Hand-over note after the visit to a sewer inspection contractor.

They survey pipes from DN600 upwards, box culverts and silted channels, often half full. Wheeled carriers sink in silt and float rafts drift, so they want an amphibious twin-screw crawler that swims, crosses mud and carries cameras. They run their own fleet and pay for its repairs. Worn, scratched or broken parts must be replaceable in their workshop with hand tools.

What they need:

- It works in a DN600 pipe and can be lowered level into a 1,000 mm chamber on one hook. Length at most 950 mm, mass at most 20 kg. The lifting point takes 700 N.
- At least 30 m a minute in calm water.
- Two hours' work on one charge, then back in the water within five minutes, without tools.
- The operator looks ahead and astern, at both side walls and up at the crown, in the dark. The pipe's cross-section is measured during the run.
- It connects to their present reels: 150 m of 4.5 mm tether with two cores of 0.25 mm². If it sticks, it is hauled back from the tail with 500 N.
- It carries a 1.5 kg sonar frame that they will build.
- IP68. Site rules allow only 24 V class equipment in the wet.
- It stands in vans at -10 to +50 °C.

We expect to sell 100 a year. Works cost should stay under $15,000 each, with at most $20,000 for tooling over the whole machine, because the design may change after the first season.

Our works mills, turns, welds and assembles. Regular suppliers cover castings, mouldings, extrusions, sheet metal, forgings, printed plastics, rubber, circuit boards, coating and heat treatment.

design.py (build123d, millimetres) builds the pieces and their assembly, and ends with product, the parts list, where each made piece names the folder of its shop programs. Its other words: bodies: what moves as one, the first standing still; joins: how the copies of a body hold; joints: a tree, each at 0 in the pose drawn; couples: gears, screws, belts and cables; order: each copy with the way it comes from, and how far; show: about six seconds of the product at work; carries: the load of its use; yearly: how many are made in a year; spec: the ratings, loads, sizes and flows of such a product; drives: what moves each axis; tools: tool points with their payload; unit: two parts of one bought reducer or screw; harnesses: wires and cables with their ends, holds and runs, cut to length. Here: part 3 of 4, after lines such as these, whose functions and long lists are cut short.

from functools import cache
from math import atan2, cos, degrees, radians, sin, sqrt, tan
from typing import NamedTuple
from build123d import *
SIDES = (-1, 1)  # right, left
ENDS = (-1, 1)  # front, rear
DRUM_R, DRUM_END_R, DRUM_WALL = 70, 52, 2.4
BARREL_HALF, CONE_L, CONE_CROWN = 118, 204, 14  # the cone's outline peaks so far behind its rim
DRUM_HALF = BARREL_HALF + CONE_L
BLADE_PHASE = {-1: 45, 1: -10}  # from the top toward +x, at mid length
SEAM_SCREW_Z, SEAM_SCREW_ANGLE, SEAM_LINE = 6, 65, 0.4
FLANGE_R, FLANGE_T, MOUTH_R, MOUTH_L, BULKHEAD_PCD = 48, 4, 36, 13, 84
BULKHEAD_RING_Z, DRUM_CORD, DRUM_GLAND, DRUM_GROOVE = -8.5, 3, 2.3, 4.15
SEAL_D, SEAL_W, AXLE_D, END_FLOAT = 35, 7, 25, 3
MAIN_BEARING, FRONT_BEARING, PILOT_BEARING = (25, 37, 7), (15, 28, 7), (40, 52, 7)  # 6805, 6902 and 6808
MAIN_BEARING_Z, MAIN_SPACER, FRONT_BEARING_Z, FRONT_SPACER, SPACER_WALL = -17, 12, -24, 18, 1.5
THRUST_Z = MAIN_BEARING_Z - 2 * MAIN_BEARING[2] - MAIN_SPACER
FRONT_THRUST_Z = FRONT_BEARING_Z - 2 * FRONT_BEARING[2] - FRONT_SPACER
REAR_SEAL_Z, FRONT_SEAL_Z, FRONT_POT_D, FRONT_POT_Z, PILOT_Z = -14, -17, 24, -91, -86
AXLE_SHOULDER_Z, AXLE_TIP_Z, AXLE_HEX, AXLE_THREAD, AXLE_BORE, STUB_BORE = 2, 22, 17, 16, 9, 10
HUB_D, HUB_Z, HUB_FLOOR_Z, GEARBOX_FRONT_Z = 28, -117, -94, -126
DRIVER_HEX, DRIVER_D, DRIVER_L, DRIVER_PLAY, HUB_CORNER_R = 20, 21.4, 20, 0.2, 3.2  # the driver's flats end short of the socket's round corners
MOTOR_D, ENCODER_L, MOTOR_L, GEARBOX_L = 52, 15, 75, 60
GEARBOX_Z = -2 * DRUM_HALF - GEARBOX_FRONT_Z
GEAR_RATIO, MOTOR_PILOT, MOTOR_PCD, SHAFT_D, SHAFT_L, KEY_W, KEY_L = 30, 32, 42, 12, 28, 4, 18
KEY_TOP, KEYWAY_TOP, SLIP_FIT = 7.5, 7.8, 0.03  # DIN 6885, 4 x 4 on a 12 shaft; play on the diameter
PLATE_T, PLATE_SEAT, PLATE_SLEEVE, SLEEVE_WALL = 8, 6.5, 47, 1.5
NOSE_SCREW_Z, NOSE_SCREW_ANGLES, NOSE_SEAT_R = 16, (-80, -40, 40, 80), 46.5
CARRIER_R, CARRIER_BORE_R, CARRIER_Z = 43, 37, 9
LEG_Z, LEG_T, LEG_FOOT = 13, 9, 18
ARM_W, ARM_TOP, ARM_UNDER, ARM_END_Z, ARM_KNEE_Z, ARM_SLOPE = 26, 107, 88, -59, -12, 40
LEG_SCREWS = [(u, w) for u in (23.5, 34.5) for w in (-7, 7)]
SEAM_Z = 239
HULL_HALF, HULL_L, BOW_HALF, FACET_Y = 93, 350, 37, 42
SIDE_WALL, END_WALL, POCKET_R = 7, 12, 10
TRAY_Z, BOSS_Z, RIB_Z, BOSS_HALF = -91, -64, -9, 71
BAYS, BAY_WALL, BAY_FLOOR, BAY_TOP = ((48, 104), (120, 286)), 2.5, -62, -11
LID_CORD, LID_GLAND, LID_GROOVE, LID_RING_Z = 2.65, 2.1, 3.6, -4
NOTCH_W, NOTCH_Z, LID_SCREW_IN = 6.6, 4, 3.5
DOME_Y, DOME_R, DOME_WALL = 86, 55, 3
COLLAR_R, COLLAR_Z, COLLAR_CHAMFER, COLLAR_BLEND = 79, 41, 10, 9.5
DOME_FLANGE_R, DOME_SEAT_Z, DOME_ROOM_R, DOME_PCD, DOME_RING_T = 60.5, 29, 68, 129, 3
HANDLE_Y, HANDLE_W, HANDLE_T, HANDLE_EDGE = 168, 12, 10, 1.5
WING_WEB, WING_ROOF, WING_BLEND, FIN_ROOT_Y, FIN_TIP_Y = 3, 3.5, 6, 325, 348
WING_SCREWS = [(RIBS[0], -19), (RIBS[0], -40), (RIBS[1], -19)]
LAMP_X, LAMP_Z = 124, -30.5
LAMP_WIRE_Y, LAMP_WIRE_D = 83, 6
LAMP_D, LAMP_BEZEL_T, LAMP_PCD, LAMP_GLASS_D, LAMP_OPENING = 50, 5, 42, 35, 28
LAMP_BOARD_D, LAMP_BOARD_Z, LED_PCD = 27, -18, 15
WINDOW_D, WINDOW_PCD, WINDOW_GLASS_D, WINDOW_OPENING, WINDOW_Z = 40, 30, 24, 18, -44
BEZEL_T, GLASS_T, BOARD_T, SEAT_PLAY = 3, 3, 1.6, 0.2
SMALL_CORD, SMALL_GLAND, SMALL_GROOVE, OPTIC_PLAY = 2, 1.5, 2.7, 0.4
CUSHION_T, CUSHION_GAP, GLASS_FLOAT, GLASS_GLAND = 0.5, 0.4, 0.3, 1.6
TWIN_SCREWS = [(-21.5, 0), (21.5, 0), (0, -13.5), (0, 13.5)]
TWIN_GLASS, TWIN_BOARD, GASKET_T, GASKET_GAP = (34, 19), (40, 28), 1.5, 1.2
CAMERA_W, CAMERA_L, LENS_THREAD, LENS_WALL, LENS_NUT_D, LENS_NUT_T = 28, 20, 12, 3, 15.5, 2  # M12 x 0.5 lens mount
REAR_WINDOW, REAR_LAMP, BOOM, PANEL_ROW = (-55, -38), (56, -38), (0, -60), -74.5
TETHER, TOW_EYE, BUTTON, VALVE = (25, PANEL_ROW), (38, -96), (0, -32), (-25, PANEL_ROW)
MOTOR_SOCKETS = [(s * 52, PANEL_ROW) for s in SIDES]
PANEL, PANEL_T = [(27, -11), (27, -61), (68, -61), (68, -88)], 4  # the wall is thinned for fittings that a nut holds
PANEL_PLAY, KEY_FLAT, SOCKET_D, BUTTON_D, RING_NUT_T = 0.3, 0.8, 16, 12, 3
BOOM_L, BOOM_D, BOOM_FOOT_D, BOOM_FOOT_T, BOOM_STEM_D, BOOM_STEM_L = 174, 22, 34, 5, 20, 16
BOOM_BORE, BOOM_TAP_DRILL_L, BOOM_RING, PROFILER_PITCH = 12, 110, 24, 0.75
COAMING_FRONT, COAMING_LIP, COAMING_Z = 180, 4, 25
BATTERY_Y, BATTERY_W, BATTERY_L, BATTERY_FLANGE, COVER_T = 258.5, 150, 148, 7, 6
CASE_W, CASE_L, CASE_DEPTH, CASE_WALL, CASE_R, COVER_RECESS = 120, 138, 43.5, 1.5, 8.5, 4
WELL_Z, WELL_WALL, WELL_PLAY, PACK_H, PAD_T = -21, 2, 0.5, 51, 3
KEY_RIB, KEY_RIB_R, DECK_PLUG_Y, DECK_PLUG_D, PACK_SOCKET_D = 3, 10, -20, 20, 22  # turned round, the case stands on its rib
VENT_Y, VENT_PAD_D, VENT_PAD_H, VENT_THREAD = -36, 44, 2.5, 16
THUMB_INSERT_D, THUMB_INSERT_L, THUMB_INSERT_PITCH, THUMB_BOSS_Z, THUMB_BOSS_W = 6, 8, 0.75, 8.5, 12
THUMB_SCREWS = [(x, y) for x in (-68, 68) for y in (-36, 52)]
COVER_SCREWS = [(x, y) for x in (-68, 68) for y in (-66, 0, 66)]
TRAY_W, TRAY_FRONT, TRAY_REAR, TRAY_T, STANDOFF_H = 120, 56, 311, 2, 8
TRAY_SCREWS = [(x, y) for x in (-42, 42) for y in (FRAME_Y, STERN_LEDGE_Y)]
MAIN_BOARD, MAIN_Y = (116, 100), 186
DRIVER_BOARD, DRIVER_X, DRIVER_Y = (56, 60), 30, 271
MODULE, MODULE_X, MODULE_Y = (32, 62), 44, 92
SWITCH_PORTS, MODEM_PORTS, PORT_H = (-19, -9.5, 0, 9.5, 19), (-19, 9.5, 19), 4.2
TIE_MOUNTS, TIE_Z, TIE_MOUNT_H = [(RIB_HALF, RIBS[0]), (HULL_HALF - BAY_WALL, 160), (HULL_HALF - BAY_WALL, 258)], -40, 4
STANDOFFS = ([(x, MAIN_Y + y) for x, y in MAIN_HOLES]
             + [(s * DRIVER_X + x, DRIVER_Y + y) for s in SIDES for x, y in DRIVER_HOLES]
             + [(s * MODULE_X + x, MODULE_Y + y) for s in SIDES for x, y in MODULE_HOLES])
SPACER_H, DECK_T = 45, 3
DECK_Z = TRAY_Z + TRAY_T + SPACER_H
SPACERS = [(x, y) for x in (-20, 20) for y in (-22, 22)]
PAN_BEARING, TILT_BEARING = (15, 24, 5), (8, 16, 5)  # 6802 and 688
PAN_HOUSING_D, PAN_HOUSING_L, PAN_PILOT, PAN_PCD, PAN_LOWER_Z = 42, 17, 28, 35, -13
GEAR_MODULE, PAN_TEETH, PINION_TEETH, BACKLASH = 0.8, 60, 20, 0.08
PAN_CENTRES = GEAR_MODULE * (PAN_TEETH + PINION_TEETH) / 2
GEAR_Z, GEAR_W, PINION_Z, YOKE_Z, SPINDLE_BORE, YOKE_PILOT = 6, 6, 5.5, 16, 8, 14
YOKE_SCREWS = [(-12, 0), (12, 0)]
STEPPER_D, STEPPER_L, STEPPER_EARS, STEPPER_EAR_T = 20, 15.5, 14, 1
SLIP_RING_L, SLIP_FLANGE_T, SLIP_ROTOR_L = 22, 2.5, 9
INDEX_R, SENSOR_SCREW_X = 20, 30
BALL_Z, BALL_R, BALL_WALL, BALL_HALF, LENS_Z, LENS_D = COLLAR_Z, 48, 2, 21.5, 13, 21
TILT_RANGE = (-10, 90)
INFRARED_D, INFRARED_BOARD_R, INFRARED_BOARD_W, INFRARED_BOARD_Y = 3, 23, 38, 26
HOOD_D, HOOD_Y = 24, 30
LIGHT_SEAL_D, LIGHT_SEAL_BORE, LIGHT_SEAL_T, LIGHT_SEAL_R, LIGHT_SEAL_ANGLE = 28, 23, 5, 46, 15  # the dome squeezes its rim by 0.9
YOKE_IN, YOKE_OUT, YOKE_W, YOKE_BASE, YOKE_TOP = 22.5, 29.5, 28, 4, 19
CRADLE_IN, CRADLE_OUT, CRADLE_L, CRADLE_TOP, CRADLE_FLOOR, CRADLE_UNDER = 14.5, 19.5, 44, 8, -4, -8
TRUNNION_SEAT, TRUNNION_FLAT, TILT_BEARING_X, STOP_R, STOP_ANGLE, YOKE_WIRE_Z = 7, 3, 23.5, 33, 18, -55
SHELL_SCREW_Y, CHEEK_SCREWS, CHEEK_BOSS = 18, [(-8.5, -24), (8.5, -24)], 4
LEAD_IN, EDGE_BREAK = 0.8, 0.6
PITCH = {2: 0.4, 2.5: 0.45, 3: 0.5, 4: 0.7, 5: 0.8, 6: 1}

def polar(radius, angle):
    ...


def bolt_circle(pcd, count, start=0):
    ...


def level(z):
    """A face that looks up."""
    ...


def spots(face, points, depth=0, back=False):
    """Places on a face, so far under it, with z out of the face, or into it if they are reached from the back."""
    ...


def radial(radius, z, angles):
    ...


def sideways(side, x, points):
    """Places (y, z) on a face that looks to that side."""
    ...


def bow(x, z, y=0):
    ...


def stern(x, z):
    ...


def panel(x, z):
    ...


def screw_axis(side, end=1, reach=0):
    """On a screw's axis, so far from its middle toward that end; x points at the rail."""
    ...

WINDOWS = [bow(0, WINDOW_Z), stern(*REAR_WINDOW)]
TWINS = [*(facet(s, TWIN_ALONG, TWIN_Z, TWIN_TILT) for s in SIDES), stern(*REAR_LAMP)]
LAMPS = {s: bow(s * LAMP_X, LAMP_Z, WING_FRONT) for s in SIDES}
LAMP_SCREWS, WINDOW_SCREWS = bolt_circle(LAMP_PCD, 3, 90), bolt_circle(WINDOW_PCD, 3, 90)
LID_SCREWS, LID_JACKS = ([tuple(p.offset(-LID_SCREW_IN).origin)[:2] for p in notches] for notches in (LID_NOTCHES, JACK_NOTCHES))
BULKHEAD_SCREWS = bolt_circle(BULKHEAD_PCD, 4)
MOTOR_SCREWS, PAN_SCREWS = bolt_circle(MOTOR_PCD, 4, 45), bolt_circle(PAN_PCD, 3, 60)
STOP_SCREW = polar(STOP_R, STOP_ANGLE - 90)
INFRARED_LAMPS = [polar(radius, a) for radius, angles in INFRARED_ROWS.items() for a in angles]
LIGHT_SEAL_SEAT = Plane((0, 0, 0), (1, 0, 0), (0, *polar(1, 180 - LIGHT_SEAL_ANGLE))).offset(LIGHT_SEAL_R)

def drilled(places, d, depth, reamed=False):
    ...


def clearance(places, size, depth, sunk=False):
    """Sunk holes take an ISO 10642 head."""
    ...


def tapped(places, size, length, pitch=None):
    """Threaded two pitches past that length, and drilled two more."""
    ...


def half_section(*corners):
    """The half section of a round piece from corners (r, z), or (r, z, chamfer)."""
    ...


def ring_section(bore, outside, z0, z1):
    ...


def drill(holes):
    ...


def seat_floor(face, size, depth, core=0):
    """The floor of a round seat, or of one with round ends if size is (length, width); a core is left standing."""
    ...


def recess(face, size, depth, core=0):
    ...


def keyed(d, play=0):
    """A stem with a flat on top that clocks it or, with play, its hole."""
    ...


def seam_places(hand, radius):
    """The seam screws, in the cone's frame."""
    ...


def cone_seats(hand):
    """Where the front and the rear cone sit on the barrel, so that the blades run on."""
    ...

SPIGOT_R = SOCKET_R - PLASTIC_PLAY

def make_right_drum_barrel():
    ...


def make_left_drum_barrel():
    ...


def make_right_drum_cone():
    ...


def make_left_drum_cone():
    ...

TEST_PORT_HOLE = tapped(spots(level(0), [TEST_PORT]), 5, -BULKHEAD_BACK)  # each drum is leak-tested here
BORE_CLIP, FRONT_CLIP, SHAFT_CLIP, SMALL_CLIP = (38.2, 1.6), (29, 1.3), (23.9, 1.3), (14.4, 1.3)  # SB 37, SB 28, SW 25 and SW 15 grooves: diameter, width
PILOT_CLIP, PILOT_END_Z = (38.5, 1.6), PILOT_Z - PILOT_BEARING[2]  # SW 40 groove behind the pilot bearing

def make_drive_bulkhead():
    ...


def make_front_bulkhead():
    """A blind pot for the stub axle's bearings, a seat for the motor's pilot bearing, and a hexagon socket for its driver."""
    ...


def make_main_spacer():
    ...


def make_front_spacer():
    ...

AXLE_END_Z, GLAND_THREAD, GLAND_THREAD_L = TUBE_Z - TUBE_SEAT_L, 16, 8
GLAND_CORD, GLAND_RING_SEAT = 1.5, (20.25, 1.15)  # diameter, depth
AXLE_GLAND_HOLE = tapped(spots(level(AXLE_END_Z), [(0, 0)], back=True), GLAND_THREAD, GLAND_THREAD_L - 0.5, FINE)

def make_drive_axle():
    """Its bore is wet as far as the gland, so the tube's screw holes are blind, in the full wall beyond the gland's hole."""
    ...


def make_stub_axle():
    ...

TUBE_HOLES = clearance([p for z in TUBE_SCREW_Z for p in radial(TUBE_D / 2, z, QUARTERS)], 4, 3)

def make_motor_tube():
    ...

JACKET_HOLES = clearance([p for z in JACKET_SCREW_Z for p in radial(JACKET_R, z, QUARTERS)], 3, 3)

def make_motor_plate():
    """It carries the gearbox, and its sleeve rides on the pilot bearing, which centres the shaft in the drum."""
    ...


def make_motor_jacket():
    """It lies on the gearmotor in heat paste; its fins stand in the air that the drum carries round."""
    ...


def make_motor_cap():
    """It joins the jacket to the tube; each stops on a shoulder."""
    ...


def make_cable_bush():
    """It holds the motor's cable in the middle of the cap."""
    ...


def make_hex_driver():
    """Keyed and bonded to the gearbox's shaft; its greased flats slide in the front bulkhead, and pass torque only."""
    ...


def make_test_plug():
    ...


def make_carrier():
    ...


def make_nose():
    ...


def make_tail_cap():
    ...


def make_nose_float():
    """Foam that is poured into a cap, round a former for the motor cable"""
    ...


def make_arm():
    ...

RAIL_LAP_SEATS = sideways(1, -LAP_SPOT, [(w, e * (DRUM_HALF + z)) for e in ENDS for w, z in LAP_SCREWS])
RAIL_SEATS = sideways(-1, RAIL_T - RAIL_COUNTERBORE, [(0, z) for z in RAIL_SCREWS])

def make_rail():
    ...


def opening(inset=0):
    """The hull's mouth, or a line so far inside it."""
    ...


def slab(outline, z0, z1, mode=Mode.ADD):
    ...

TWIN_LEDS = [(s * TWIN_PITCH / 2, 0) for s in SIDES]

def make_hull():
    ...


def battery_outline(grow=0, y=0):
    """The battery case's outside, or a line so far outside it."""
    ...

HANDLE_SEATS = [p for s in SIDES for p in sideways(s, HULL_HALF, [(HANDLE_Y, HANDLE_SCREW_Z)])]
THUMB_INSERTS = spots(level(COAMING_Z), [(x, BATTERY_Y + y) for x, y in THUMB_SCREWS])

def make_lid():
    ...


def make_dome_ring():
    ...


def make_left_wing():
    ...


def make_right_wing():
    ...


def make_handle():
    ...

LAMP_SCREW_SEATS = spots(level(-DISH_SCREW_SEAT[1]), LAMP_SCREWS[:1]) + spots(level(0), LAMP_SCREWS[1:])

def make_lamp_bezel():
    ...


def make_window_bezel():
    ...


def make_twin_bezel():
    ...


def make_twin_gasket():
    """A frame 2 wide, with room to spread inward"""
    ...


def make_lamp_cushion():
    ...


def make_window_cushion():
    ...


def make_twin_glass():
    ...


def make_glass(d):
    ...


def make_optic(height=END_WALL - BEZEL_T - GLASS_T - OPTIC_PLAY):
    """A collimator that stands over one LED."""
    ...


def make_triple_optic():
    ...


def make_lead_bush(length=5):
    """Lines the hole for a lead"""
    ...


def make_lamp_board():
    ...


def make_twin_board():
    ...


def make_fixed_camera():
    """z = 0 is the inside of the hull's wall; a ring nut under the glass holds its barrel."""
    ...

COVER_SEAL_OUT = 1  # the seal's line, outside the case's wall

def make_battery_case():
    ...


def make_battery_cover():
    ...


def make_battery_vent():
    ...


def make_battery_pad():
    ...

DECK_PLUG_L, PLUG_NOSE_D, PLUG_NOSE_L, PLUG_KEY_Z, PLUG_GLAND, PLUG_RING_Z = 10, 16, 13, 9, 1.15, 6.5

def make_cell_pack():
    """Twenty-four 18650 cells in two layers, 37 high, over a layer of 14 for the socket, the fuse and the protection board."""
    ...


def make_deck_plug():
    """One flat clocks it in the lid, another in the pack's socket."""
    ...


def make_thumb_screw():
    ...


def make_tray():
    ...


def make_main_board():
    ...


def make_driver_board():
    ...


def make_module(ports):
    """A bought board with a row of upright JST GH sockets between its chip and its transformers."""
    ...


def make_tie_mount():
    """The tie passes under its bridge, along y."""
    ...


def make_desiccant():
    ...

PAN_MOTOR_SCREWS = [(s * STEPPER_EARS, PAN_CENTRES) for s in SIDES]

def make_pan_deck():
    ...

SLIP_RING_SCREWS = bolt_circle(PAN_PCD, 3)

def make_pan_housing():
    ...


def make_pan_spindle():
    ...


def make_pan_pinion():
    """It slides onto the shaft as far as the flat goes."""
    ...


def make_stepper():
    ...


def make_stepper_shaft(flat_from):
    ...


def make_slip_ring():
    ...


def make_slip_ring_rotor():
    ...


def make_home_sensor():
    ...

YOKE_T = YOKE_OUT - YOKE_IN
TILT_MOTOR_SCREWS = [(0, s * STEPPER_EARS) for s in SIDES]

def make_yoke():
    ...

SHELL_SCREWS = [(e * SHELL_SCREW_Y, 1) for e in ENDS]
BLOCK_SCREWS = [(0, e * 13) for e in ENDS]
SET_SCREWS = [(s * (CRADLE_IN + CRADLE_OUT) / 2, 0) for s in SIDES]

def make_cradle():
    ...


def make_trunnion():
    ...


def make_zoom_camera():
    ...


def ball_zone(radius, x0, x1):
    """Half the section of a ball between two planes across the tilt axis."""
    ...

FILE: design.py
def ball_half(end):
    """The front (-1) or rear (1) half of the tilting shell."""
    low, high = TILT_RANGE
    with BuildPart() as shell:
        revolve(ball_zone(BALL_R, -BALL_HALF, BALL_HALF).rotate(Axis.X, -90 * end), Axis.X, 180)
        revolve(ball_zone(BALL_R - BALL_WALL, -CRADLE_OUT, CRADLE_OUT).rotate(Axis.X, -90 * end), Axis.X, 180, mode=Mode.SUBTRACT)
        with BuildSketch(Plane.YZ):
            Circle(5.5)
        extrude(amount=BALL_R, both=True, mode=Mode.SUBTRACT)
        with BuildSketch(Plane.YZ):  # slot for the camera's leads
            Polygon((0, 0), *(polar(2 * BALL_R, a - 90) for a in (low - 12, (low + high) / 2, high + 8)), align=None)
        extrude(amount=6, both=True, mode=Mode.SUBTRACT)
        if end < 0:
            with BuildPart():  # a hood round the lens, and the light seal's seat
                with BuildSketch(bow(0, LENS_Z, -HOOD_Y)):
                    Circle(HOOD_D / 2)
                extrude(amount=BALL_R - HOOD_Y + 1)
                with BuildSketch(LIGHT_SEAL_SEAT):
                    Circle(LIGHT_SEAL_D / 2 + 0.3)
                extrude(amount=BALL_WALL, both=True)
            split(bisect_by=LIGHT_SEAL_SEAT, keep=Keep.BOTTOM)
            lens, depth = bow(0, LENS_Z, -BALL_R), BALL_R - INFRARED_BOARD_Y
            drill(drilled([lens], LENS_D + 0.6, depth) + drilled(spots(lens, INFRARED_LAMPS), INFRARED_D + 0.8, depth))
        else:
            with BuildSketch(Plane.YZ):  # slot for the stop screw
                with BuildLine(mode=Mode.PRIVATE) as track:
                    CenterArc((0, 0), STOP_R, STOP_ANGLE - 90 + low, high - low)
                SlotArc(track.wire(), 3.1)
            extrude(amount=-BALL_HALF, mode=Mode.SUBTRACT)
        drill(clearance([p for s in SIDES for p in sideways(s, BALL_HALF, [SHELL_SCREWS[end > 0]])], 2.5, BALL_WALL, sunk=True))
    return shell.part


def make_ball_front():
    return ball_half(-1)


def make_ball_rear():
    return ball_half(1)


def make_light_seal():
    """Flocked black foam; its rim brushes the dome at every pan and tilt, and keeps the lamps' glare from the lens."""
    with BuildPart() as seal:
        revolve(ring_section(LIGHT_SEAL_BORE, LIGHT_SEAL_D, 0, LIGHT_SEAL_T), Axis.Z)
    return seal.part


def make_cheek():
    with BuildPart() as cheek:
        revolve(ball_zone(BALL_R, YOKE_IN, BALL_R).rotate(Axis.X, -90), Axis.X)
        with BuildPart(mode=Mode.SUBTRACT):
            revolve(ball_zone(BALL_R - BALL_WALL, YOKE_IN, BALL_R).rotate(Axis.X, -90), Axis.X)
            with BuildSketch(*sideways(1, YOKE_OUT, CHEEK_SCREWS)):
                Circle(4)
            extrude(amount=BALL_R, mode=Mode.SUBTRACT)
        for width, reach in ((YOKE_W + 0.6, YOKE_OUT), (7, YOKE_OUT + 6)):  # notches for the yoke and the motor's leads
            with BuildSketch(level(-BALL_R / 2)):
                Rectangle(reach, width, align=(Align.MIN, Align.CENTER))
            extrude(amount=-BALL_R, mode=Mode.SUBTRACT)
        seats = sideways(1, YOKE_OUT + CHEEK_BOSS, CHEEK_SCREWS)
        with BuildSketch(*seats):
            Circle(2.6)
        extrude(amount=BALL_R, mode=Mode.SUBTRACT)
        drill(clearance(seats, 2.5, CHEEK_BOSS))
    return cheek.part


def make_dome():
    """z = 0 is the underside of its flange."""
    skirt, inside = COLLAR_Z - DOME_SEAT_Z, DOME_R - DOME_WALL
    with BuildPart() as dome:
        with BuildSketch(Plane.XZ):
            with BuildLine():
                Polyline((inside, skirt), (inside, 0), (DOME_FLANGE_R, 0), (DOME_FLANGE_R, DOME_WALL), (DOME_R, DOME_WALL), (DOME_R, skirt))
                for radius in (inside, DOME_R):
                    CenterArc((0, skirt), radius, 0, 90)
                Line((0, skirt + inside), (0, skirt + DOME_R))
            make_face()
        revolve(axis=Axis.Z)
    return dome.part


# ---------------------------------------------------------------- gearmotor; z = 0 is its mounting face, the shaft points to -z

def make_gearbox():
    with BuildPart() as gearbox:
        revolve(half_section((6.05, -3), (MOTOR_PILOT / 2 - 0.02, -3, 0.4), (MOTOR_PILOT / 2 - 0.02, 0), (MOTOR_D / 2, 0, 0.5), (MOTOR_D / 2, GEARBOX_L, 0.5),
                             (4.05, GEARBOX_L), (4.05, GEARBOX_L - 8), (21, GEARBOX_L - 8), (21, 18), (6.05, 18)), Axis.Z)
        drill(tapped(spots(level(0), MOTOR_SCREWS, back=True), 5, 8))
    return gearbox.part


def make_gearbox_output():
    """The planet carriers and the keyed shaft."""
    with BuildPart() as output:
        revolve(half_section((0, -SHAFT_L), (SHAFT_D / 2, -SHAFT_L, 0.8), (SHAFT_D / 2, 18.05), (20, 18.05), (20, GEARBOX_L - 8.05),
                             (4.05, GEARBOX_L - 8.05), (4.05, 36), (0, 36)), Axis.Z)
        with BuildSketch(Plane.YZ):
            with Locations((0, DRIVER_L / 2 - SHAFT_L)):
                SlotOverall(KEY_L, KEY_W, rotation=90)
        extrude(amount=KEY_TOP)
    return output.part


def make_motor_stator():
    tail = GEARBOX_L + MOTOR_L
    with BuildPart() as stator:
        revolve(half_section((4.05, GEARBOX_L), (MOTOR_D / 2, GEARBOX_L, 0.5), (MOTOR_D / 2, tail, 0.5), (4.05, tail), (4.05, tail - 9),
                             (13, tail - 9), (13, GEARBOX_L + 9), (4.05, GEARBOX_L + 9)), Axis.Z)
    return stator.part


def make_motor_rotor():
    """The magnet rotor, with the sun gear at one end and the encoder's magnet at the other."""
    tail = GEARBOX_L + MOTOR_L
    with BuildPart() as rotor:
        revolve(ring_section(0, 8, 37, tail + 5), Axis.Z)
        revolve(ring_section(0, 25, GEARBOX_L + 9.05, tail - 9.05), Axis.Z)
    return rotor.part


def make_motor_encoder():
    tail = GEARBOX_L + MOTOR_L
    with BuildPart() as encoder:
        revolve(half_section((6, tail), (MOTOR_D / 2 - 2, tail), (MOTOR_D / 2 - 2, tail + ENCODER_L, 2), (0, tail + ENCODER_L),
                             (0, tail + 6), (6, tail + 6)), Axis.Z)
    return encoder.part


# ---------------------------------------------------------------- stern fittings; z = 0 is the hull's face

FITTING_L, GLAND_H, MOTOR_CABLE_D, PLUG_END, GRIP_REACH, GRIP_L, TETHER_D = 14, 25, 7.8, 58, 165, 60, 4.5
EYE_Z, EYE_R, EYE_WIRE_R = 14.5, 9.5, 2.5


def hexagon(across, z0, z1, mode=Mode.ADD):
    with BuildSketch() as outline:
        RegularPolygon(across / 2, 6, major_radius=False)
    slab(outline.sketch, z0, z1, mode)


def make_gland():
    with BuildPart() as gland:
        revolve(half_section((0, -GLAND_THREAD_L), (GLAND_THREAD / 2, -GLAND_THREAD_L), (GLAND_THREAD / 2, 0), (7.6, 0), (7.6, 5.5), (10.6, 5.5),
                             (10.6, 19), (7.6, GLAND_H), (0, GLAND_H)), Axis.Z)
        hexagon(19, 0, 3.5)
        recess(level(GLAND_H), MOTOR_CABLE_D + 0.2, GLAND_H + GLAND_THREAD_L)
    return gland.part


BOOM_SOCKET = tapped(spots(level(BOOM_L), [(0, 0)]), SOCKET_D, FITTING_L, PROFILER_PITCH)[0]._replace(depth=BOOM_TAP_DRILL_L)
BOOM_FACE = Plane((0, 0, 0), (1, 0, 0), (0, 0, -1))
BOOM_GROOVE = (BOOM_RING + SMALL_CORD + SMALL_GROOVE, SMALL_GLAND, BOOM_RING + SMALL_CORD - SMALL_GROOVE)


def boom_section():
    bore, stem, foot, shaft = BOOM_BORE / 2, BOOM_STEM_D / 2, BOOM_FOOT_D / 2, BOOM_D / 2
    return half_section((bore, -BOOM_STEM_L, LEAD_IN), (stem, -BOOM_STEM_L, 1), (stem, 0), (foot, 0, 0.3), (foot, BOOM_FOOT_T, EDGE_BREAK),
                        (shaft, BOOM_FOOT_T, 3), (shaft, BOOM_L, 0.2), (bore, BOOM_L))


def make_profiler_boom():
    """It holds the profiler's window astern of the tail caps, where only the tether crosses its plane"""
    with BuildPart() as boom:
        revolve(boom_section(), Axis.Z)
        slab(seat_floor(level(0), BOOM_FOOT_D, 0) - keyed(BOOM_STEM_D), -BOOM_STEM_L, 0, Mode.SUBTRACT)
        recess(BOOM_FACE, *BOOM_GROOVE)
        drill([BOOM_SOCKET])
    return boom.part


def make_profiler():
    """It is screwed in before its lead is plugged; its own roll sensor finds the vertical."""
    with BuildPart() as profiler:
        revolve(half_section((0, -FITTING_L), (SOCKET_D / 2, -FITTING_L, 0.5), (SOCKET_D / 2, 0), (12, 0), (12, 38), (23, 38, 2), (23, 62, 1),
                             (20, 62), (20, 78), (21.5, 78), (21.5, 84, 2), (0, 84)), Axis.Z)
        revolve(ring_section(SOCKET_D + 0.4, SOCKET_D + 4.6, 0, PLUG_GLAND), Axis.Z, mode=Mode.SUBTRACT)
    return profiler.part


def make_socket():
    """It comes with its leads, and goes in from inside."""
    with BuildPart() as socket:
        revolve(half_section((0, -FITTING_L), (8, -FITTING_L, 0.8), (8, -PANEL_T - 3), (10, -PANEL_T - 3), (10, -PANEL_T), (0, -PANEL_T)), Axis.Z)
        slab(keyed(SOCKET_D), -PANEL_T, 14)
        chamfer(socket.faces().sort_by(Axis.Z)[-1].edges(), 0.4)
    return socket.part


def make_plug():
    with BuildPart() as plug:
        revolve(half_section((8, 5), (10, 5, 0.5), (10, 20, 0.5), (8, 20), (8, 40), (4, PLUG_END), (0, PLUG_END), (0, 14), (8, 14)), Axis.Z)
    return plug.part


def make_power_button():
    with BuildPart() as button:
        revolve(half_section((0, -FITTING_L), (6, -FITTING_L, 0.8), (6, 0), (9, 0), (9, 3, 1), (4.5, 3), (4.5, 5.5, 0.8), (0, 5.5)), Axis.Z)
        revolve(ring_section(BUTTON_D + 0.4, BUTTON_D + 4.6, 0, PLUG_GLAND), Axis.Z, mode=Mode.SUBTRACT)
    return button.part


def make_fill_valve():
    with BuildPart() as valve:
        revolve(half_section((0, -10), (6, -10, 0.8), (6, 1), (3.9, 1), (3.9, 8), (5, 8), (5, 18, 1), (0, 18)), Axis.Z)
        hexagon(15, 0, 4)
    return valve.part


def make_tow_eye():
    with BuildPart() as eye:
        revolve(half_section((0, -10), (3, -10, 0.5), (3, 0), (7, 0), (7, 3), (4, 6), (0, 6)), Axis.Z)
        with Locations((0, 0, EYE_Z)):
            Torus(EYE_R, EYE_WIRE_R, rotation=(0, 90, 0))
    return eye.part


def make_tether_grip():
    """A sleeve of wire mesh that tightens on the tether; its tail ends in a quick link through the tow eye."""
    sleeve, link, wire = TETHER_D / 2 + 0.75, 8, 2.5
    link_z = EYE_Z + EYE_R - EYE_WIRE_R - wire / 2 + link
    tail = Line((0, 0, link_z + link), (0, -sleeve - 0.2, GRIP_REACH + 8))
    with BuildPart() as grip:
        with Locations((0, 0, link_z)):
            Torus(link, wire / 2, rotation=(90, 0, 0))
        with BuildSketch(Plane(tail @ 0, z_dir=tail % 0)):
            Circle(0.75)
        extrude(amount=tail.length)
        revolve(ring_section(TETHER_D + 0.1, 2 * sleeve, GRIP_REACH, GRIP_REACH + GRIP_L), Axis.Z)
    return grip.part


# ---------------------------------------------------------------- standard parts

CAP_HEADS = {2.5: (4.5, 2), 3: (5.5, 2.5), 4: (7, 3), 5: (8.5, 4)}  # ISO 4762: head, key
LOW_HEAD_KEYS = {2.5: 1.5, 3: 2, 4: 2.5}


def make_screw(name):
    standard, size = name.split(" M")
    d, length = map(float, size.split("x"))
    if standard == "ISO4762":
        (head, key), top = CAP_HEADS[d], d
        outline = [(d / 2, 0), (head / 2, 0), (head / 2, top, 0.1 * d)]
    elif standard == "ISO7380":
        key, top = LOW_HEAD_KEYS[d], 0.55 * d
        outline = [(d / 2, 0), (0.95 * d, 0), (0.95 * d, 0.15 * top), (0.86 * d, 0.4 * top), (0.39 * d, top)]
    else:
        key, top = LOW_HEAD_KEYS[d], 0
        outline = [(d / 2, -0.62 * d), (1.12 * d, 0)]
    with BuildPart() as screw:
        revolve(half_section((0, -length), (d / 2, -length, 0.1 * d), *outline, (0, top)), Axis.Z)
        hexagon(key, top - 0.45 * d, top, Mode.SUBTRACT)
    return screw.part


def make_nut(d, across, height):
    with BuildPart() as nut:
        hexagon(across, 0, height)
        recess(level(height), d, height)
    return nut.part


def make_ring_nut(d, outside, height):
    with BuildPart() as nut:
        revolve(ring_section(d, outside, 0, height), Axis.Z)
        with BuildSketch(level(height)):
            Rectangle(2 * outside, height / 2)
        extrude(amount=-height / 3, mode=Mode.SUBTRACT)
    return nut.part


def make_set_screw(d, length):
    with BuildPart() as screw:
        revolve(half_section((0, -length), (d / 2, -length, 0.2 * d), (d / 2, 0), (0, 0)), Axis.Z)
        hexagon(d / 2, -d / 2, 0, Mode.SUBTRACT)
    return screw.part


def make_sleeve(bore, outside, z0, z1, seat=0):
    """An insert, a standoff, or a bearing's ring with the edges of its seat chamfered."""
    with BuildPart() as sleeve:
        revolve(ring_section(bore, outside, z0, z1), Axis.Z)
        if seat:
            chamfer([e for e in sleeve.edges().filter_by(GeomType.CIRCLE) if abs(2 * e.radius - seat) < 0.01], 0.3)
    return sleeve.part


def make_bearing(bore, outside, width):
    """The inner and the outer ring."""
    split_d = bore + 0.32 * (outside - bore)
    return make_sleeve(bore, split_d, 0, width, bore), make_sleeve(split_d + 0.1, outside, 0, width, outside)


def make_pilot_bearing(bore, outside, width):
    rings, crest = make_bearing(bore, outside, width), outside - 4
    with BuildPart() as inner:
        add(rings[0])
        revolve(ring_section(bore, crest, 0.3 * width, 0.7 * width), Axis.Z)
    with BuildPart() as outer:
        add(rings[1])
        revolve(ring_section(bore, crest + 0.2, 0.29 * width, 0.71 * width), Axis.Z, mode=Mode.SUBTRACT)
    return inner.part, outer.part


def make_circlip(bore, outside, thickness):
    with BuildPart() as clip:
        revolve(ring_section(bore, outside, 0, thickness), Axis.Z, 330)
    return clip.part

def make_lip_seal():
    lip, case = AXLE_D / 2, SEAL_D / 2
    with BuildPart() as seal:
        revolve(half_section((lip + 1, 0), (case, 0, 0.4), (case, SEAL_W), (case - 1.5, SEAL_W), (case - 1.5, 1.5), (lip + 2.5, 1.5),
                             (lip + 2.5, SEAL_W - 1), (lip + 1, SEAL_W - 1), (lip, SEAL_W - 2), (lip, SEAL_W - 3), (lip + 1, 2)), Axis.Z)
    return seal.part


def make_o_ring(bore, cord):
    with BuildPart() as ring:
        Torus((bore + cord) / 2, cord / 2)
    return ring.part


def make_laid_ring(outline, cord):
    """An O-ring as it lies in a groove that is not round."""
    path = outline.wire()
    with BuildPart() as ring:
        with BuildSketch(Plane(path @ 0, z_dir=path % 0)):
            Circle(cord / 2)
        sweep(path=path)
    return ring.part


# ---------------------------------------------------------------- where the copies go

def each(frames, *places):
    """Every place in every frame."""
    return [f * (p.location if isinstance(p, Plane) else p) for f in frames for p in places]


def rise(z):
    return Pos(0, 0, z)


FLIP, TO_X = Rot(180, 0, 0), Rot(0, 90, 0)
HAND = {-1: 1, 1: -1}  # the right screw is right-handed
BODY = [rise(SEAM_Z)]
DRUMS = [Plane(screw_axis(s).origin, (sin(radians(BLADE_PHASE[s])), 0, cos(radians(BLADE_PHASE[s]))), (0, 1, 0)).location for s in SIDES]
HANDS = [HAND[s] for s in SIDES for e in ENDS]
CONES = [drum * seat for drum, s in zip(DRUMS, SIDES) for seat in cone_seats(HAND[s])]  # right front, right rear, left front, left rear
MOUTHS = [cone * Rot(0, 0, hand * SEAM_SCREW_ANGLE) * rise(CONE_L) for cone, hand in zip(CONES, HANDS)]
ARMS = [screw_axis(s, e, DRUM_HALF).location for s in SIDES for e in ENDS]
FRONTS, REARS = ARMS[::2], ARMS[1::2]
RAILS = [screw_axis(s).location * Pos(ARM_TOP, 0, 0) for s in SIDES]
GEARMOTORS = each(REARS, rise(GEARBOX_Z))
ON_WINDOWS, ON_TWINS, ON_LAMPS = each(BODY, *WINDOWS), each(BODY, *TWINS), each(BODY, *LAMPS.values())
ON_BOOM = each(BODY, panel(*BOOM))
BATTERY = each(BODY, Pos(0, BATTERY_Y, COAMING_Z))
TRAY = each(BODY, rise(TRAY_Z))
DECK_PLUG = each(BODY, Pos(0, BATTERY_Y + DECK_PLUG_Y, WELL_Z))
PAN = each(BODY, Pos(0, DOME_Y, DECK_Z))
BALL = each(BODY, Pos(0, DOME_Y, BALL_Z))
BALL_SIDES = each(BALL, Rot(0, 0, 180), Rot(0, 0, 0))
PINION = Pos(0, PAN_CENTRES, 0) * Rot(0, 0, 180 / PINION_TEETH)
MAIN_BEARINGS = each(REARS, rise(MAIN_BEARING_Z - MAIN_BEARING[2]), rise(THRUST_Z))
FRONT_BEARINGS = each(FRONTS, rise(FRONT_THRUST_Z), rise(FRONT_BEARING_Z - FRONT_BEARING[2]))
PILOT_BEARINGS = each(FRONTS, rise(PILOT_END_Z))
OUTPUTS = each(MOUTHS[::2], rise(GEARBOX_FRONT_Z) * FLIP)
LIP_SEALS = [arm * rise(z + k * SEAL_W) for arm, z in zip(ARMS, (FRONT_SEAL_Z, REAR_SEAL_Z) * 2) for k in range(2)]
PAN_BEARINGS = each(PAN, rise(DECK_T - PAN_BEARING[2]), rise(PAN_LOWER_Z))
TILT_BEARINGS = each(BALL_SIDES, TO_X * rise(TILT_BEARING_X))
DOME = each(BODY, Pos(0, DOME_Y, DOME_SEAT_Z))

AT = {
    "Hull": BODY,
    "Lid": BODY,
    "Right wing": BODY,
    "Left wing": BODY,
    "Handle": each(BODY, Pos(0, HANDLE_Y, 0)),
    "Rail": RAILS,
    "Arm": ARMS,
    "Carrier": ARMS,
    "Nose": FRONTS,
    "Tail cap": REARS,
    "Nose float": ARMS,
    "Right drum barrel": DRUMS[:1],
    "Left drum barrel": DRUMS[1:],
    "Right drum cone": CONES[:2],
    "Left drum cone": CONES[2:],
    "Drive bulkhead": MOUTHS[1::2],
    "Front bulkhead": MOUTHS[::2],
    "Drive axle": REARS,
    "Stub axle": FRONTS,
    "Motor tube": REARS,
    "Motor plate": GEARMOTORS,
    "Motor jacket": GEARMOTORS,
    "Motor cap": GEARMOTORS,
    "Cable bush": GEARMOTORS,
    "Hex driver": OUTPUTS,
    "Gearbox": GEARMOTORS,
    "Gearbox output": OUTPUTS,
    "Motor stator": GEARMOTORS,
    "Motor rotor": GEARMOTORS,
    "Motor encoder": GEARMOTORS,
    "Main bearing inner": MAIN_BEARINGS,
    "Main bearing outer": MAIN_BEARINGS,
    "Front bearing inner": FRONT_BEARINGS,
    "Front bearing outer": FRONT_BEARINGS,
    "Pilot bearing inner": PILOT_BEARINGS,
    "Pilot bearing outer": PILOT_BEARINGS,
    "Main spacer": each(REARS, rise(THRUST_Z + MAIN_BEARING[2])),
    "Front spacer": each(FRONTS, rise(FRONT_THRUST_Z + FRONT_BEARING[2])),
    "Bore circlip": each(REARS, rise(THRUST_Z - 1.55)),
    "Shaft circlip": each(REARS, rise(MAIN_BEARING_Z + 0.05)),
    "Front circlip": each(FRONTS, rise(FRONT_BEARING_Z + 0.05)),
    "Pilot circlip": each(FRONTS, rise(PILOT_END_Z - 1.55)),
    "Lip seal": LIP_SEALS,
    "Test plug": each(MOUTHS[1::2], TEST_PORT_HOLE[0].place),
    "Bulkhead seal": each(MOUTHS, rise(BULKHEAD_RING_Z)),
    "Seam insert": [p for cone, hand in zip(CONES, HANDS) for p in each([cone], *seam_places(hand, SPIGOT_R - 0.05))],
    "Seam screw": [p for cone, hand in zip(CONES, HANDS) for p in each([cone], *seam_places(hand, DRUM_R))],
    "Bulkhead insert": each(MOUTHS, *spots(level(-FLANGE_T), BULKHEAD_SCREWS)),
    "Bulkhead screw": each(MOUTHS, *spots(level(0), BULKHEAD_SCREWS)),
    "Motor screw": each(GEARMOTORS, *spots(level(-PLATE_T), MOTOR_SCREWS, back=True)),
    "Tube screw": each(REARS, *(h.place for h in TUBE_HOLES)),
    "Jacket screw": each(GEARMOTORS, *(h.place for h in JACKET_HOLES)),
    "Axle gland": each(REARS, AXLE_GLAND_HOLE[0].place),
    "Gland seal": each(REARS, rise(AXLE_END_Z + GLAND_RING_SEAT[1] / 2)),
    "Axle nut": each(ARMS, rise(LEG_Z)),
    "Leg screw": each(ARMS, *spots(level(CARRIER_Z), LEG_SCREWS, back=True)),
    "Nose screw": each(ARMS, *radial(NOSE_SEAT_R, NOSE_SCREW_Z, NOSE_SCREW_ANGLES)),
    "Lap screw": each(RAILS, *RAIL_LAP_SEATS),
    "Rail screw": each(RAILS, *RAIL_SEATS),
    "Wing screw": each(BODY, *(p for s in SIDES for p in sideways(s, HULL_HALF + WING_WEB, WING_SCREWS))),
    "Wing seal": each(BODY, *(p for s in SIDES for p in sideways(s, HULL_HALF + SMALL_GLAND / 2, [(LAMP_WIRE_Y, LAMP_Z)]))),
    "Lead bush": each(BODY, *(p for s in SIDES for p in sideways(s, HULL_HALF - BAY_WALL, [(LAMP_WIRE_Y, LAMP_Z)]))),
    "Lid screw": each(BODY, *spots(level(NOTCH_Z), LID_SCREWS)),
    "Lid seal": each(BODY, rise(LID_RING_Z)),
    "Handle screw": each(BODY, *HANDLE_SEATS),
    "Dome": DOME,
    "Dome seal": each(DOME, rise(DOME_WALL + LID_GLAND / 2)),
    "Dome ring": each(DOME, rise(-DOME_RING_T)),
    "Dome screw": each(DOME, *spots(level(-DOME_RING_T), bolt_circle(DOME_PCD, 6), back=True)),
    "Lamp bezel": ON_LAMPS,
    "Lamp cushion": each(ON_LAMPS, rise(-LAMP_BEZEL_T - CUSHION_GAP)),
    "Lamp glass": each(ON_LAMPS, rise(-LAMP_BEZEL_T - CUSHION_GAP)),
    "Lamp seal": each(ON_LAMPS, rise(-LAMP_BEZEL_T - CUSHION_GAP - GLASS_T - GLASS_GLAND / 2)),
    "Lamp optic": each(ON_LAMPS, rise(LAMP_BOARD_Z)),
    "Lamp board": each(ON_LAMPS, rise(LAMP_BOARD_Z - BOARD_T)),
    "Lamp screw": each(ON_LAMPS, *LAMP_SCREW_SEATS),
    "Window bezel": ON_WINDOWS,
    "Window cushion": each(ON_WINDOWS, rise(-BEZEL_T - CUSHION_GAP)),
    "Window glass": each(ON_WINDOWS, rise(-BEZEL_T - CUSHION_GAP)),
    "Window seal": each(ON_WINDOWS, rise(-BEZEL_T - CUSHION_GAP - GLASS_T - GLASS_GLAND / 2)),
    "Window screw": each(ON_WINDOWS, *spots(level(0), WINDOW_SCREWS)),
    "Fixed camera": each(ON_WINDOWS, rise(-END_WALL)),
    "Lens nut": each(ON_WINDOWS, rise(LENS_WALL - END_WALL)),
    "Twin bezel": ON_TWINS,
    "Twin glass": each(ON_TWINS, rise(-BEZEL_T)),
    "Twin gasket": each(ON_TWINS, rise(-BEZEL_T - GLASS_T - GASKET_T)),
    "Twin optic": each(ON_TWINS, *spots(level(-END_WALL), TWIN_LEDS)),
    "Twin board": each(ON_TWINS, rise(-END_WALL - BOARD_T)),
    "Twin screw": each(ON_TWINS, *spots(level(0), TWIN_SCREWS)),
    "Profiler boom": ON_BOOM,
    "Boom seal": each(ON_BOOM, rise(SMALL_GLAND / 2)),
    "Boom nut": each(ON_BOOM, rise(-PANEL_T) * FLIP),
    "Profiler": each(ON_BOOM, rise(BOOM_L)),
    "Profiler seal": each(ON_BOOM, rise(BOOM_L + PLUG_GLAND / 2)),
    "Tether socket": each(BODY, panel(*TETHER)),
    "Tether plug": each(BODY, panel(*TETHER)),
    "Drive socket": each(BODY, *(panel(*p) for p in MOTOR_SOCKETS)),
    "Drive plug": each(BODY, *(panel(*p) for p in MOTOR_SOCKETS)),
    "Socket nut": each(BODY, *(panel(*p) for p in (TETHER, *MOTOR_SOCKETS))),
    "Power button": each(BODY, panel(*BUTTON)),
    "Button seal": each(BODY, panel(*BUTTON).offset(PLUG_GLAND / 2)),
    "Fill valve": each(BODY, panel(*VALVE)),
    "Panel nut": each(BODY, *(p for at in (BUTTON, VALVE) for p in spots(panel(*at), [(0, 0)], PANEL_T, back=True))),
    "Tow eye": each(BODY, stern(*TOW_EYE)),
    "Tether grip": each(BODY, stern(*TOW_EYE)),
    "Battery case": BATTERY,
    "Battery cover": each(BATTERY, rise(BATTERY_FLANGE)),
    "Battery vent": each(BATTERY, Pos(0, VENT_Y, BATTERY_FLANGE + COVER_T + VENT_PAD_H)),
    "Battery seal": each(BATTERY, rise(BATTERY_FLANGE - SMALL_GLAND / 2)),
    "Cell pack": each(BATTERY, rise(CASE_WALL - CASE_DEPTH)),
    "Battery pad": each(BATTERY, rise(CASE_WALL - CASE_DEPTH + PACK_H)),
    "Cover screw": each(BATTERY, *spots(level(BATTERY_FLANGE + COVER_T), COVER_SCREWS)),
    "Thumb screw": each(BATTERY, *spots(level(BATTERY_FLANGE + COVER_T), THUMB_SCREWS)),
    "Thumb insert": each(BODY, *THUMB_INSERTS),
    "Deck plug": DECK_PLUG,
    "Deck plug seal": each(DECK_PLUG, rise(PLUG_GLAND / 2)),
    "Pack seal": each(DECK_PLUG, rise(PLUG_RING_Z)),
    "Deck plug nut": each(DECK_PLUG, rise(-WELL_WALL) * FLIP),
    "Desiccant": each(BODY, Pos(BAY_WALL - HULL_HALF, sum(BAYS[1]) / 2, BAY_TOP - 1)),
    "Tie mount": each(BODY, *(p for s in SIDES for x, y in TIE_MOUNTS for p in sideways(-s, -x, [(y, TIE_Z)]))),
    "Tray": TRAY,
    "Tray screw": each(TRAY, *spots(level(TRAY_T), TRAY_SCREWS)),
    "Standoff": each(TRAY, *spots(level(0), STANDOFFS)),
    "Main board": each(TRAY, Pos(0, MAIN_Y, STANDOFF_H)),
    "Driver board": each(TRAY, *(Pos(s * DRIVER_X, DRIVER_Y, STANDOFF_H) for s in SIDES)),
    "Ethernet module": each(TRAY, Pos(-MODULE_X, MODULE_Y, STANDOFF_H)),
    "Tether modem": each(TRAY, Pos(MODULE_X, MODULE_Y, STANDOFF_H)),
    "Board screw": each(TRAY, *spots(level(STANDOFF_H + BOARD_T), STANDOFFS)),
    "Spacer": each(PAN, *spots(level(-SPACER_H), SPACERS)),
    "Spacer screw": each(PAN, *spots(level(-SPACER_H - TRAY_T), SPACERS, back=True), *spots(level(DECK_T), SPACERS)),
    "Pan deck": PAN,
    "Pan housing": PAN,
    "Pan housing screw": each(PAN, *spots(level(DECK_T), PAN_SCREWS)),
    "Pan bearing inner": PAN_BEARINGS,
    "Pan bearing outer": PAN_BEARINGS,
    "Pan spindle": PAN,
    "Pan circlip": each(PAN, rise(PAN_LOWER_Z - 1.25)),
    "Pan pinion": each(PAN, PINION * rise(PINION_Z)),
    "Pan motor": each(PAN, Pos(0, PAN_CENTRES, 0)),
    "Pan motor shaft": each(PAN, PINION),
    "Pan motor screw": each(PAN, *spots(level(-STEPPER_EAR_T), PAN_MOTOR_SCREWS, back=True)),
    "Home sensor": each(PAN, rise(DECK_T)),
    "Sensor screw": each(PAN, Pos(SENSOR_SCREW_X, 0, DECK_T + 2)),
    "Slip ring": each(PAN, rise(-PAN_HOUSING_L)),
    "Slip ring rotor": each(PAN, rise(-PAN_HOUSING_L)),
    "Slip ring screw": each(PAN, *spots(level(-PAN_HOUSING_L - SLIP_FLANGE_T), SLIP_RING_SCREWS, back=True)),
    "Yoke": BALL,
    "Yoke screw": each(PAN, *spots(level(YOKE_Z + YOKE_BASE), YOKE_SCREWS)),
    "Yoke bush": each(BALL, *sideways(1, YOKE_IN, [(0, YOKE_WIRE_Z)])),
    "Tilt bearing inner": TILT_BEARINGS,
    "Tilt bearing outer": TILT_BEARINGS,
    "Stop screw": each(BALL, *sideways(-1, YOKE_OUT, [STOP_SCREW])),
    "Cradle": BALL,
    "Trunnion": each(BALL_SIDES, TO_X * Rot(0, 0, 180)),
    "Trunnion screw": each(BALL, *spots(level(TRUNNION_FLAT + 5), SET_SCREWS)),
    "Tilt motor": each(BALL, TO_X * rise(YOKE_OUT) * FLIP),
    "Tilt motor shaft": each(BALL, TO_X * rise(YOKE_OUT) * Rot(0, 180, 0)),
    "Tilt motor screw": each(BALL, *sideways(1, YOKE_OUT + STEPPER_EAR_T, TILT_MOTOR_SCREWS)),
    "Zoom camera": BALL,
    "Zoom camera screw": each(BALL, *spots(level(CRADLE_UNDER), BLOCK_SCREWS, back=True)),
    "Ball front": BALL,
    "Ball rear": BALL,
    "Light seal": each(BALL, LIGHT_SEAL_SEAT),
    "Shell screw": each(BALL_SIDES, *sideways(1, BALL_HALF, SHELL_SCREWS)),
    "Cheek": BALL_SIDES,
    "Cheek screw": each(BALL_SIDES, *sideways(1, YOKE_OUT + CHEEK_BOSS, CHEEK_SCREWS)),
}


def placed(name, piece):
    return [place * piece for place in AT[name]]


if __name__ == "__main__":
    main_bearing, front_bearing, pan_bearing, tilt_bearing = (make_bearing(*b) for b in (MAIN_BEARING, FRONT_BEARING, PAN_BEARING, TILT_BEARING))
    pilot_bearing = make_pilot_bearing(*PILOT_BEARING)
    assembly = Compound(children=[
        *placed("Hull", make_hull()),  # Hull
        *placed("Lid", make_lid()),  # Lid
        *placed("Right wing", make_right_wing()),  # Right wing
        *placed("Left wing", make_left_wing()),  # Left wing
        *placed("Handle", make_handle()),  # Handle
        *placed("Rail", make_rail()),  # Rail
        *placed("Arm", make_arm()),  # Arm
        *placed("Carrier", make_carrier()),  # Carrier
        *placed("Nose", make_nose()),  # Nose
        *placed("Tail cap", make_tail_cap()),  # Tail cap
        *placed("Nose float", make_nose_float()),  # Nose float
        *placed("Right drum barrel", make_right_drum_barrel()),  # Right drum barrel
        *placed("Left drum barrel", make_left_drum_barrel()),  # Left drum barrel
        *placed("Right drum cone", make_right_drum_cone()),  # Right drum cone
        *placed("Left drum cone", make_left_drum_cone()),  # Left drum cone
        *placed("Drive bulkhead", make_drive_bulkhead()),  # Drive bulkhead
        *placed("Front bulkhead", make_front_bulkhead()),  # Front bulkhead
        *placed("Drive axle", make_drive_axle()),  # Drive axle
        *placed("Stub axle", make_stub_axle()),  # Stub axle
        *placed("Motor tube", make_motor_tube()),  # Motor tube
        *placed("Motor plate", make_motor_plate()),  # Motor plate
        *placed("Motor jacket", make_motor_jacket()),  # Motor jacket
        *placed("Motor cap", make_motor_cap()),  # Motor cap
        *placed("Cable bush", make_cable_bush()),  # Cable bush
        *placed("Hex driver", make_hex_driver()),  # Hex driver
        *placed("Gearbox", make_gearbox()),  # Gearbox
        *placed("Gearbox output", make_gearbox_output()),  # Gearbox output
        *placed("Motor stator", make_motor_stator()),  # Motor stator
        *placed("Motor rotor", make_motor_rotor()),  # Motor rotor
        *placed("Motor encoder", make_motor_encoder()),  # Motor encoder
        *placed("Main bearing inner", main_bearing[0]),  # Main bearing inner
        *placed("Main bearing outer", main_bearing[1]),  # Main bearing outer
        *placed("Front bearing inner", front_bearing[0]),  # Front bearing inner
        *placed("Front bearing outer", front_bearing[1]),  # Front bearing outer
        *placed("Pilot bearing inner", pilot_bearing[0]),  # Pilot bearing inner
        *placed("Pilot bearing outer", pilot_bearing[1]),  # Pilot bearing outer
        *placed("Main spacer", make_main_spacer()),  # Main spacer
        *placed("Front spacer", make_front_spacer()),  # Front spacer
        *placed("Bore circlip", make_circlip(33.6, BORE_CLIP[0], 1.5)),  # Bore circlip
        *placed("Shaft circlip", make_circlip(SHAFT_CLIP[0], 28, 1.2)),  # Shaft circlip
        *placed("Front circlip", make_circlip(25.5, FRONT_CLIP[0], 1.2)),  # Front circlip
        *placed("Pilot circlip", make_circlip(PILOT_CLIP[0], 43.1, 1.5)),  # Pilot circlip
        *placed("Lip seal", make_lip_seal()),  # Lip seal
        *placed("Test plug", make_test_plug()),  # Test plug
        *placed("Bulkhead seal", make_o_ring(67, DRUM_CORD)),  # Bulkhead seal
        *placed("Seam insert", make_sleeve(3, 4, -4, 0)),  # Seam insert
        *placed("Seam screw", make_screw("ISO10642 M3x8")),  # Seam screw
        *placed("Bulkhead insert", make_sleeve(4, 5, -8, 0)),  # Bulkhead insert
        *placed("Bulkhead screw", make_screw("ISO10642 M4x12")),  # Bulkhead screw
        *placed("Motor screw", make_screw("ISO4762 M5x16")),  # Motor screw
        *placed("Tube screw", make_screw("ISO7380 M4x6")),  # Tube screw
        *placed("Jacket screw", make_screw("ISO7380 M3x6")),  # Jacket screw
        *placed("Axle gland", make_gland()),  # Axle gland
        *placed("Gland seal", make_o_ring(GLAND_THREAD, GLAND_CORD)),  # Gland seal
        *placed("Axle nut", make_nut(AXLE_THREAD, 24, 8)),  # Axle nut
        *placed("Leg screw", make_screw("ISO10642 M4x12")),  # Leg screw
        *placed("Nose screw", make_screw("ISO7380 M4x10")),  # Nose screw
        *placed("Lap screw", make_screw("ISO4762 M4x16")),  # Lap screw
        *placed("Rail screw", make_screw("ISO4762 M5x12")),  # Rail screw
        *placed("Wing screw", make_screw("ISO10642 M4x10")),  # Wing screw
        *placed("Wing seal", make_o_ring(8.5, 2)),  # Wing seal
        *placed("Lead bush", make_lead_bush()),  # Lead bush
        *placed("Lid screw", make_screw("ISO4762 M3x10")),  # Lid screw
        *placed("Lid seal", make_laid_ring(opening(LID_GLAND / 2), LID_CORD)),  # Lid seal
        *placed("Handle screw", make_screw("ISO10642 M4x12")),  # Handle screw
        *placed("Dome", make_dome()),  # Dome
        *placed("Dome seal", make_o_ring(110, 2.65)),  # Dome seal
        *placed("Dome ring", make_dome_ring()),  # Dome ring
        *placed("Dome screw", make_screw("ISO4762 M3x8")),  # Dome screw
        *placed("Lamp bezel", make_lamp_bezel()),  # Lamp bezel
        *placed("Lamp cushion", make_lamp_cushion()),  # Lamp cushion
        *placed("Lamp glass", make_glass(LAMP_GLASS_D)),  # Lamp glass
        *placed("Lamp seal", make_o_ring(30.5, 2)),  # Lamp seal
        *placed("Lamp optic", make_triple_optic()),  # Lamp optic
        *placed("Lamp board", make_lamp_board()),  # Lamp board
        *placed("Lamp screw", make_screw("ISO10642 M3x8")),  # Lamp screw
        *placed("Window bezel", make_window_bezel()),  # Window bezel
        *placed("Window cushion", make_window_cushion()),  # Window cushion
        *placed("Window glass", make_glass(WINDOW_GLASS_D)),  # Window glass
        *placed("Window seal", make_o_ring(19.5, 2)),  # Window seal
        *placed("Window screw", make_screw("ISO10642 M3x8")),  # Window screw
        *placed("Fixed camera", make_fixed_camera()),  # Fixed camera
        *placed("Lens nut", make_ring_nut(LENS_THREAD, LENS_NUT_D, LENS_NUT_T)),  # Lens nut
        *placed("Twin bezel", make_twin_bezel()),  # Twin bezel
        *placed("Twin glass", make_twin_glass()),  # Twin glass
        *placed("Twin gasket", make_twin_gasket()),  # Twin gasket
        *placed("Twin optic", make_optic()),  # Twin optic
        *placed("Twin board", make_twin_board()),  # Twin board
        *placed("Twin screw", make_screw("ISO10642 M3x8")),  # Twin screw
        *placed("Profiler boom", make_profiler_boom()),  # Profiler boom
        *placed("Boom seal", make_o_ring(BOOM_RING, SMALL_CORD)),  # Boom seal
        *placed("Boom nut", make_nut(BOOM_STEM_D, 30, 10)),  # Boom nut
        *placed("Profiler", make_profiler()),  # Profiler
        *placed("Profiler seal", make_o_ring(17, 1.5)),  # Profiler seal
        *placed("Tether socket", make_socket()),  # Tether socket
        *placed("Tether plug", make_plug()),  # Tether plug
        *placed("Drive socket", make_socket()),  # Drive socket
        *placed("Drive plug", make_plug()),  # Drive plug
        *placed("Socket nut", make_ring_nut(SOCKET_D, 20, RING_NUT_T)),  # Socket nut
        *placed("Power button", make_power_button()),  # Power button
        *placed("Button seal", make_o_ring(13, 1.5)),  # Button seal
        *placed("Fill valve", make_fill_valve()),  # Fill valve
        *placed("Panel nut", make_ring_nut(BUTTON_D, 17, RING_NUT_T)),  # Panel nut
        *placed("Tow eye", make_tow_eye()),  # Tow eye
        *placed("Tether grip", make_tether_grip()),  # Tether grip
        *placed("Battery case", make_battery_case()),  # Battery case
        *placed("Battery cover", make_battery_cover()),  # Battery cover
        *placed("Battery vent", make_battery_vent()),  # Battery vent
        *placed("Battery seal", make_laid_ring(battery_outline(COVER_SEAL_OUT), SMALL_CORD)),  # Battery seal
        *placed("Cell pack", make_cell_pack()),  # Cell pack
        *placed("Battery pad", make_battery_pad()),  # Battery pad
        *placed("Cover screw", make_screw("ISO10642 M3x12")),  # Cover screw
        *placed("Thumb screw", make_thumb_screw()),  # Thumb screw
        *placed("Thumb insert", make_sleeve(4, THUMB_INSERT_D, -THUMB_INSERT_L, 0)),  # Thumb insert
        *placed("Deck plug", make_deck_plug()),  # Deck plug
        *placed("Deck plug seal", make_o_ring(22.5, 1.5)),  # Deck plug seal
        *placed("Pack seal", make_o_ring(13.5, 1.5)),  # Pack seal
        *placed("Deck plug nut", make_nut(DECK_PLUG_D, 26, 6)),  # Deck plug nut
        *placed("Desiccant", make_desiccant()),  # Desiccant
        *placed("Tie mount", make_tie_mount()),  # Tie mount
        *placed("Tray", make_tray()),  # Tray
        *placed("Tray screw", make_screw("ISO4762 M3x8")),  # Tray screw
        *placed("Standoff", make_sleeve(3, 4.2, 0, STANDOFF_H)),  # Standoff
        *placed("Main board", make_main_board()),  # Main board
        *placed("Driver board", make_driver_board()),  # Driver board
        *placed("Ethernet module", make_module(SWITCH_PORTS)),  # Ethernet module
        *placed("Tether modem", make_module(MODEM_PORTS)),  # Tether modem
        *placed("Board screw", make_screw("ISO7380 M3x6")),  # Board screw
        *placed("Spacer", make_nut(3, 5.5, SPACER_H)),  # Spacer
        *placed("Spacer screw", make_screw("ISO7380 M3x8")),  # Spacer screw
        *placed("Pan deck", make_pan_deck()),  # Pan deck
        *placed("Pan housing", make_pan_housing()),  # Pan housing
        *placed("Pan housing screw", make_screw("ISO10642 M3x8")),  # Pan housing screw
        *placed("Pan bearing inner", pan_bearing[0]),  # Pan bearing inner
        *placed("Pan bearing outer", pan_bearing[1]),  # Pan bearing outer
        *placed("Pan spindle", make_pan_spindle()),  # Pan spindle
        *placed("Pan circlip", make_circlip(SMALL_CLIP[0], 17.9, 1.2)),  # Pan circlip
        *placed("Pan pinion", make_pan_pinion()),  # Pan pinion
        *placed("Pan motor", make_stepper()),  # Pan motor
        *placed("Pan motor shaft", make_stepper_shaft(PINION_Z)),  # Pan motor shaft
        *placed("Pan motor screw", make_screw("ISO4762 M2.5x4")),  # Pan motor screw
        *placed("Home sensor", make_home_sensor()),  # Home sensor
        *placed("Sensor screw", make_screw("ISO4762 M2.5x5")),  # Sensor screw
        *placed("Slip ring", make_slip_ring()),  # Slip ring
        *placed("Slip ring rotor", make_slip_ring_rotor()),  # Slip ring rotor
        *placed("Slip ring screw", make_screw("ISO4762 M3x8")),  # Slip ring screw
        *placed("Yoke", make_yoke()),  # Yoke
        *placed("Yoke screw", make_screw("ISO7380 M3x10")),  # Yoke screw
        *placed("Yoke bush", make_lead_bush(YOKE_T)),  # Yoke bush
        *placed("Tilt bearing inner", tilt_bearing[0]),  # Tilt bearing inner
        *placed("Tilt bearing outer", tilt_bearing[1]),  # Tilt bearing outer
        *placed("Stop screw", make_screw("ISO10642 M2.5x10")),  # Stop screw
        *placed("Cradle", make_cradle()),  # Cradle
        *placed("Trunnion", make_trunnion()),  # Trunnion
        *placed("Trunnion screw", make_set_screw(2.5, 5)),  # Trunnion screw
        *placed("Tilt motor", make_stepper()),  # Tilt motor
        *placed("Tilt motor shaft", make_stepper_shaft(0)),  # Tilt motor shaft
        *placed("Tilt motor screw", make_screw("ISO4762 M2.5x6")),  # Tilt motor screw
        *placed("Zoom camera", make_zoom_camera()),  # Zoom camera
        *placed("Zoom camera screw", make_screw("ISO4762 M2.5x8")),  # Zoom camera screw
        *placed("Ball front", make_ball_front()),  # Ball front
        *placed("Ball rear", make_ball_rear()),  # Ball rear

        *placed("Light seal", make_light_seal()),  # Light seal
        *placed("Shell screw", make_screw("ISO10642 M2.5x6")),  # Shell screw
        *placed("Cheek", make_cheek()),  # Cheek
        *placed("Cheek screw", make_screw("ISO4762 M2.5x8")),  # Cheek screw
    ])


# ---------------------------------------------------------------- product

ALLOY, SHEET, STAINLESS = "aluminium 6061-T6", "aluminium 5052-H32", "stainless steel 316"
RACE_STEEL = "stainless steel 420"
ORANGE, BLACK, PAINT, GLOSS, GREEN = "#f59b1c anodised aluminium", "#232323 anodised aluminium", "#141414 paint", "#141414 plastic", "green plastic"
BARE, STEEL, PLASTIC, RUBBER, FROSTED = "aluminium", "stainless steel", "black plastic", "black rubber", "#d8d0c4 plastic"
GEARMOTOR = "brushless motor 52 mm 24 V 180 W 6000 rpm 0.29 N m with encoder and 30:1 planetary gearbox"
STEPPER = "geared stepper motor 20 mm 12 V 2 W, 50:1, 0.2 N m"
SLIP_RING = "capsule slip ring 22 mm, 12 ways 2 A, for 100BASE-T"
UP, DOWN, AHEAD, ASTERN = (0, 0, 1), (0, 0, -1), (0, -1, 0), (0, 1, 0)


def made(folder, material, finish):
    return {"folder": folder, "material": material, "finish": finish}


def standard(name, material=STAINLESS):
    return {"bought": name, "material": material, "finish": STEEL}


def bought(name, material, finish, grams, *threads):
    return {"bought": name, "material": material, "finish": finish, "grams": grams, **({"threads": threads} if threads else {})}


def o_ring(size):
    return {"bought": f"ORING {size}", "material": "rubber NBR"}


def circlip(name, grams):
    return {**bought(name, "stainless spring steel 301", STEEL, grams), "flexible": True}


def thread(d, z0, z1, pitch=None, male=True, at=(0, 0)):
    return {"male": male, "d": d, "pitch": pitch or PITCH[d], "from": [*at, z0], "to": [*at, z1]}


def ring_nut(d, pitch, height, material, finish, grams):
    return bought(f"slotted ring nut M{d} x {pitch}", material, finish, grams, thread(d, 0, height, pitch, male=False))
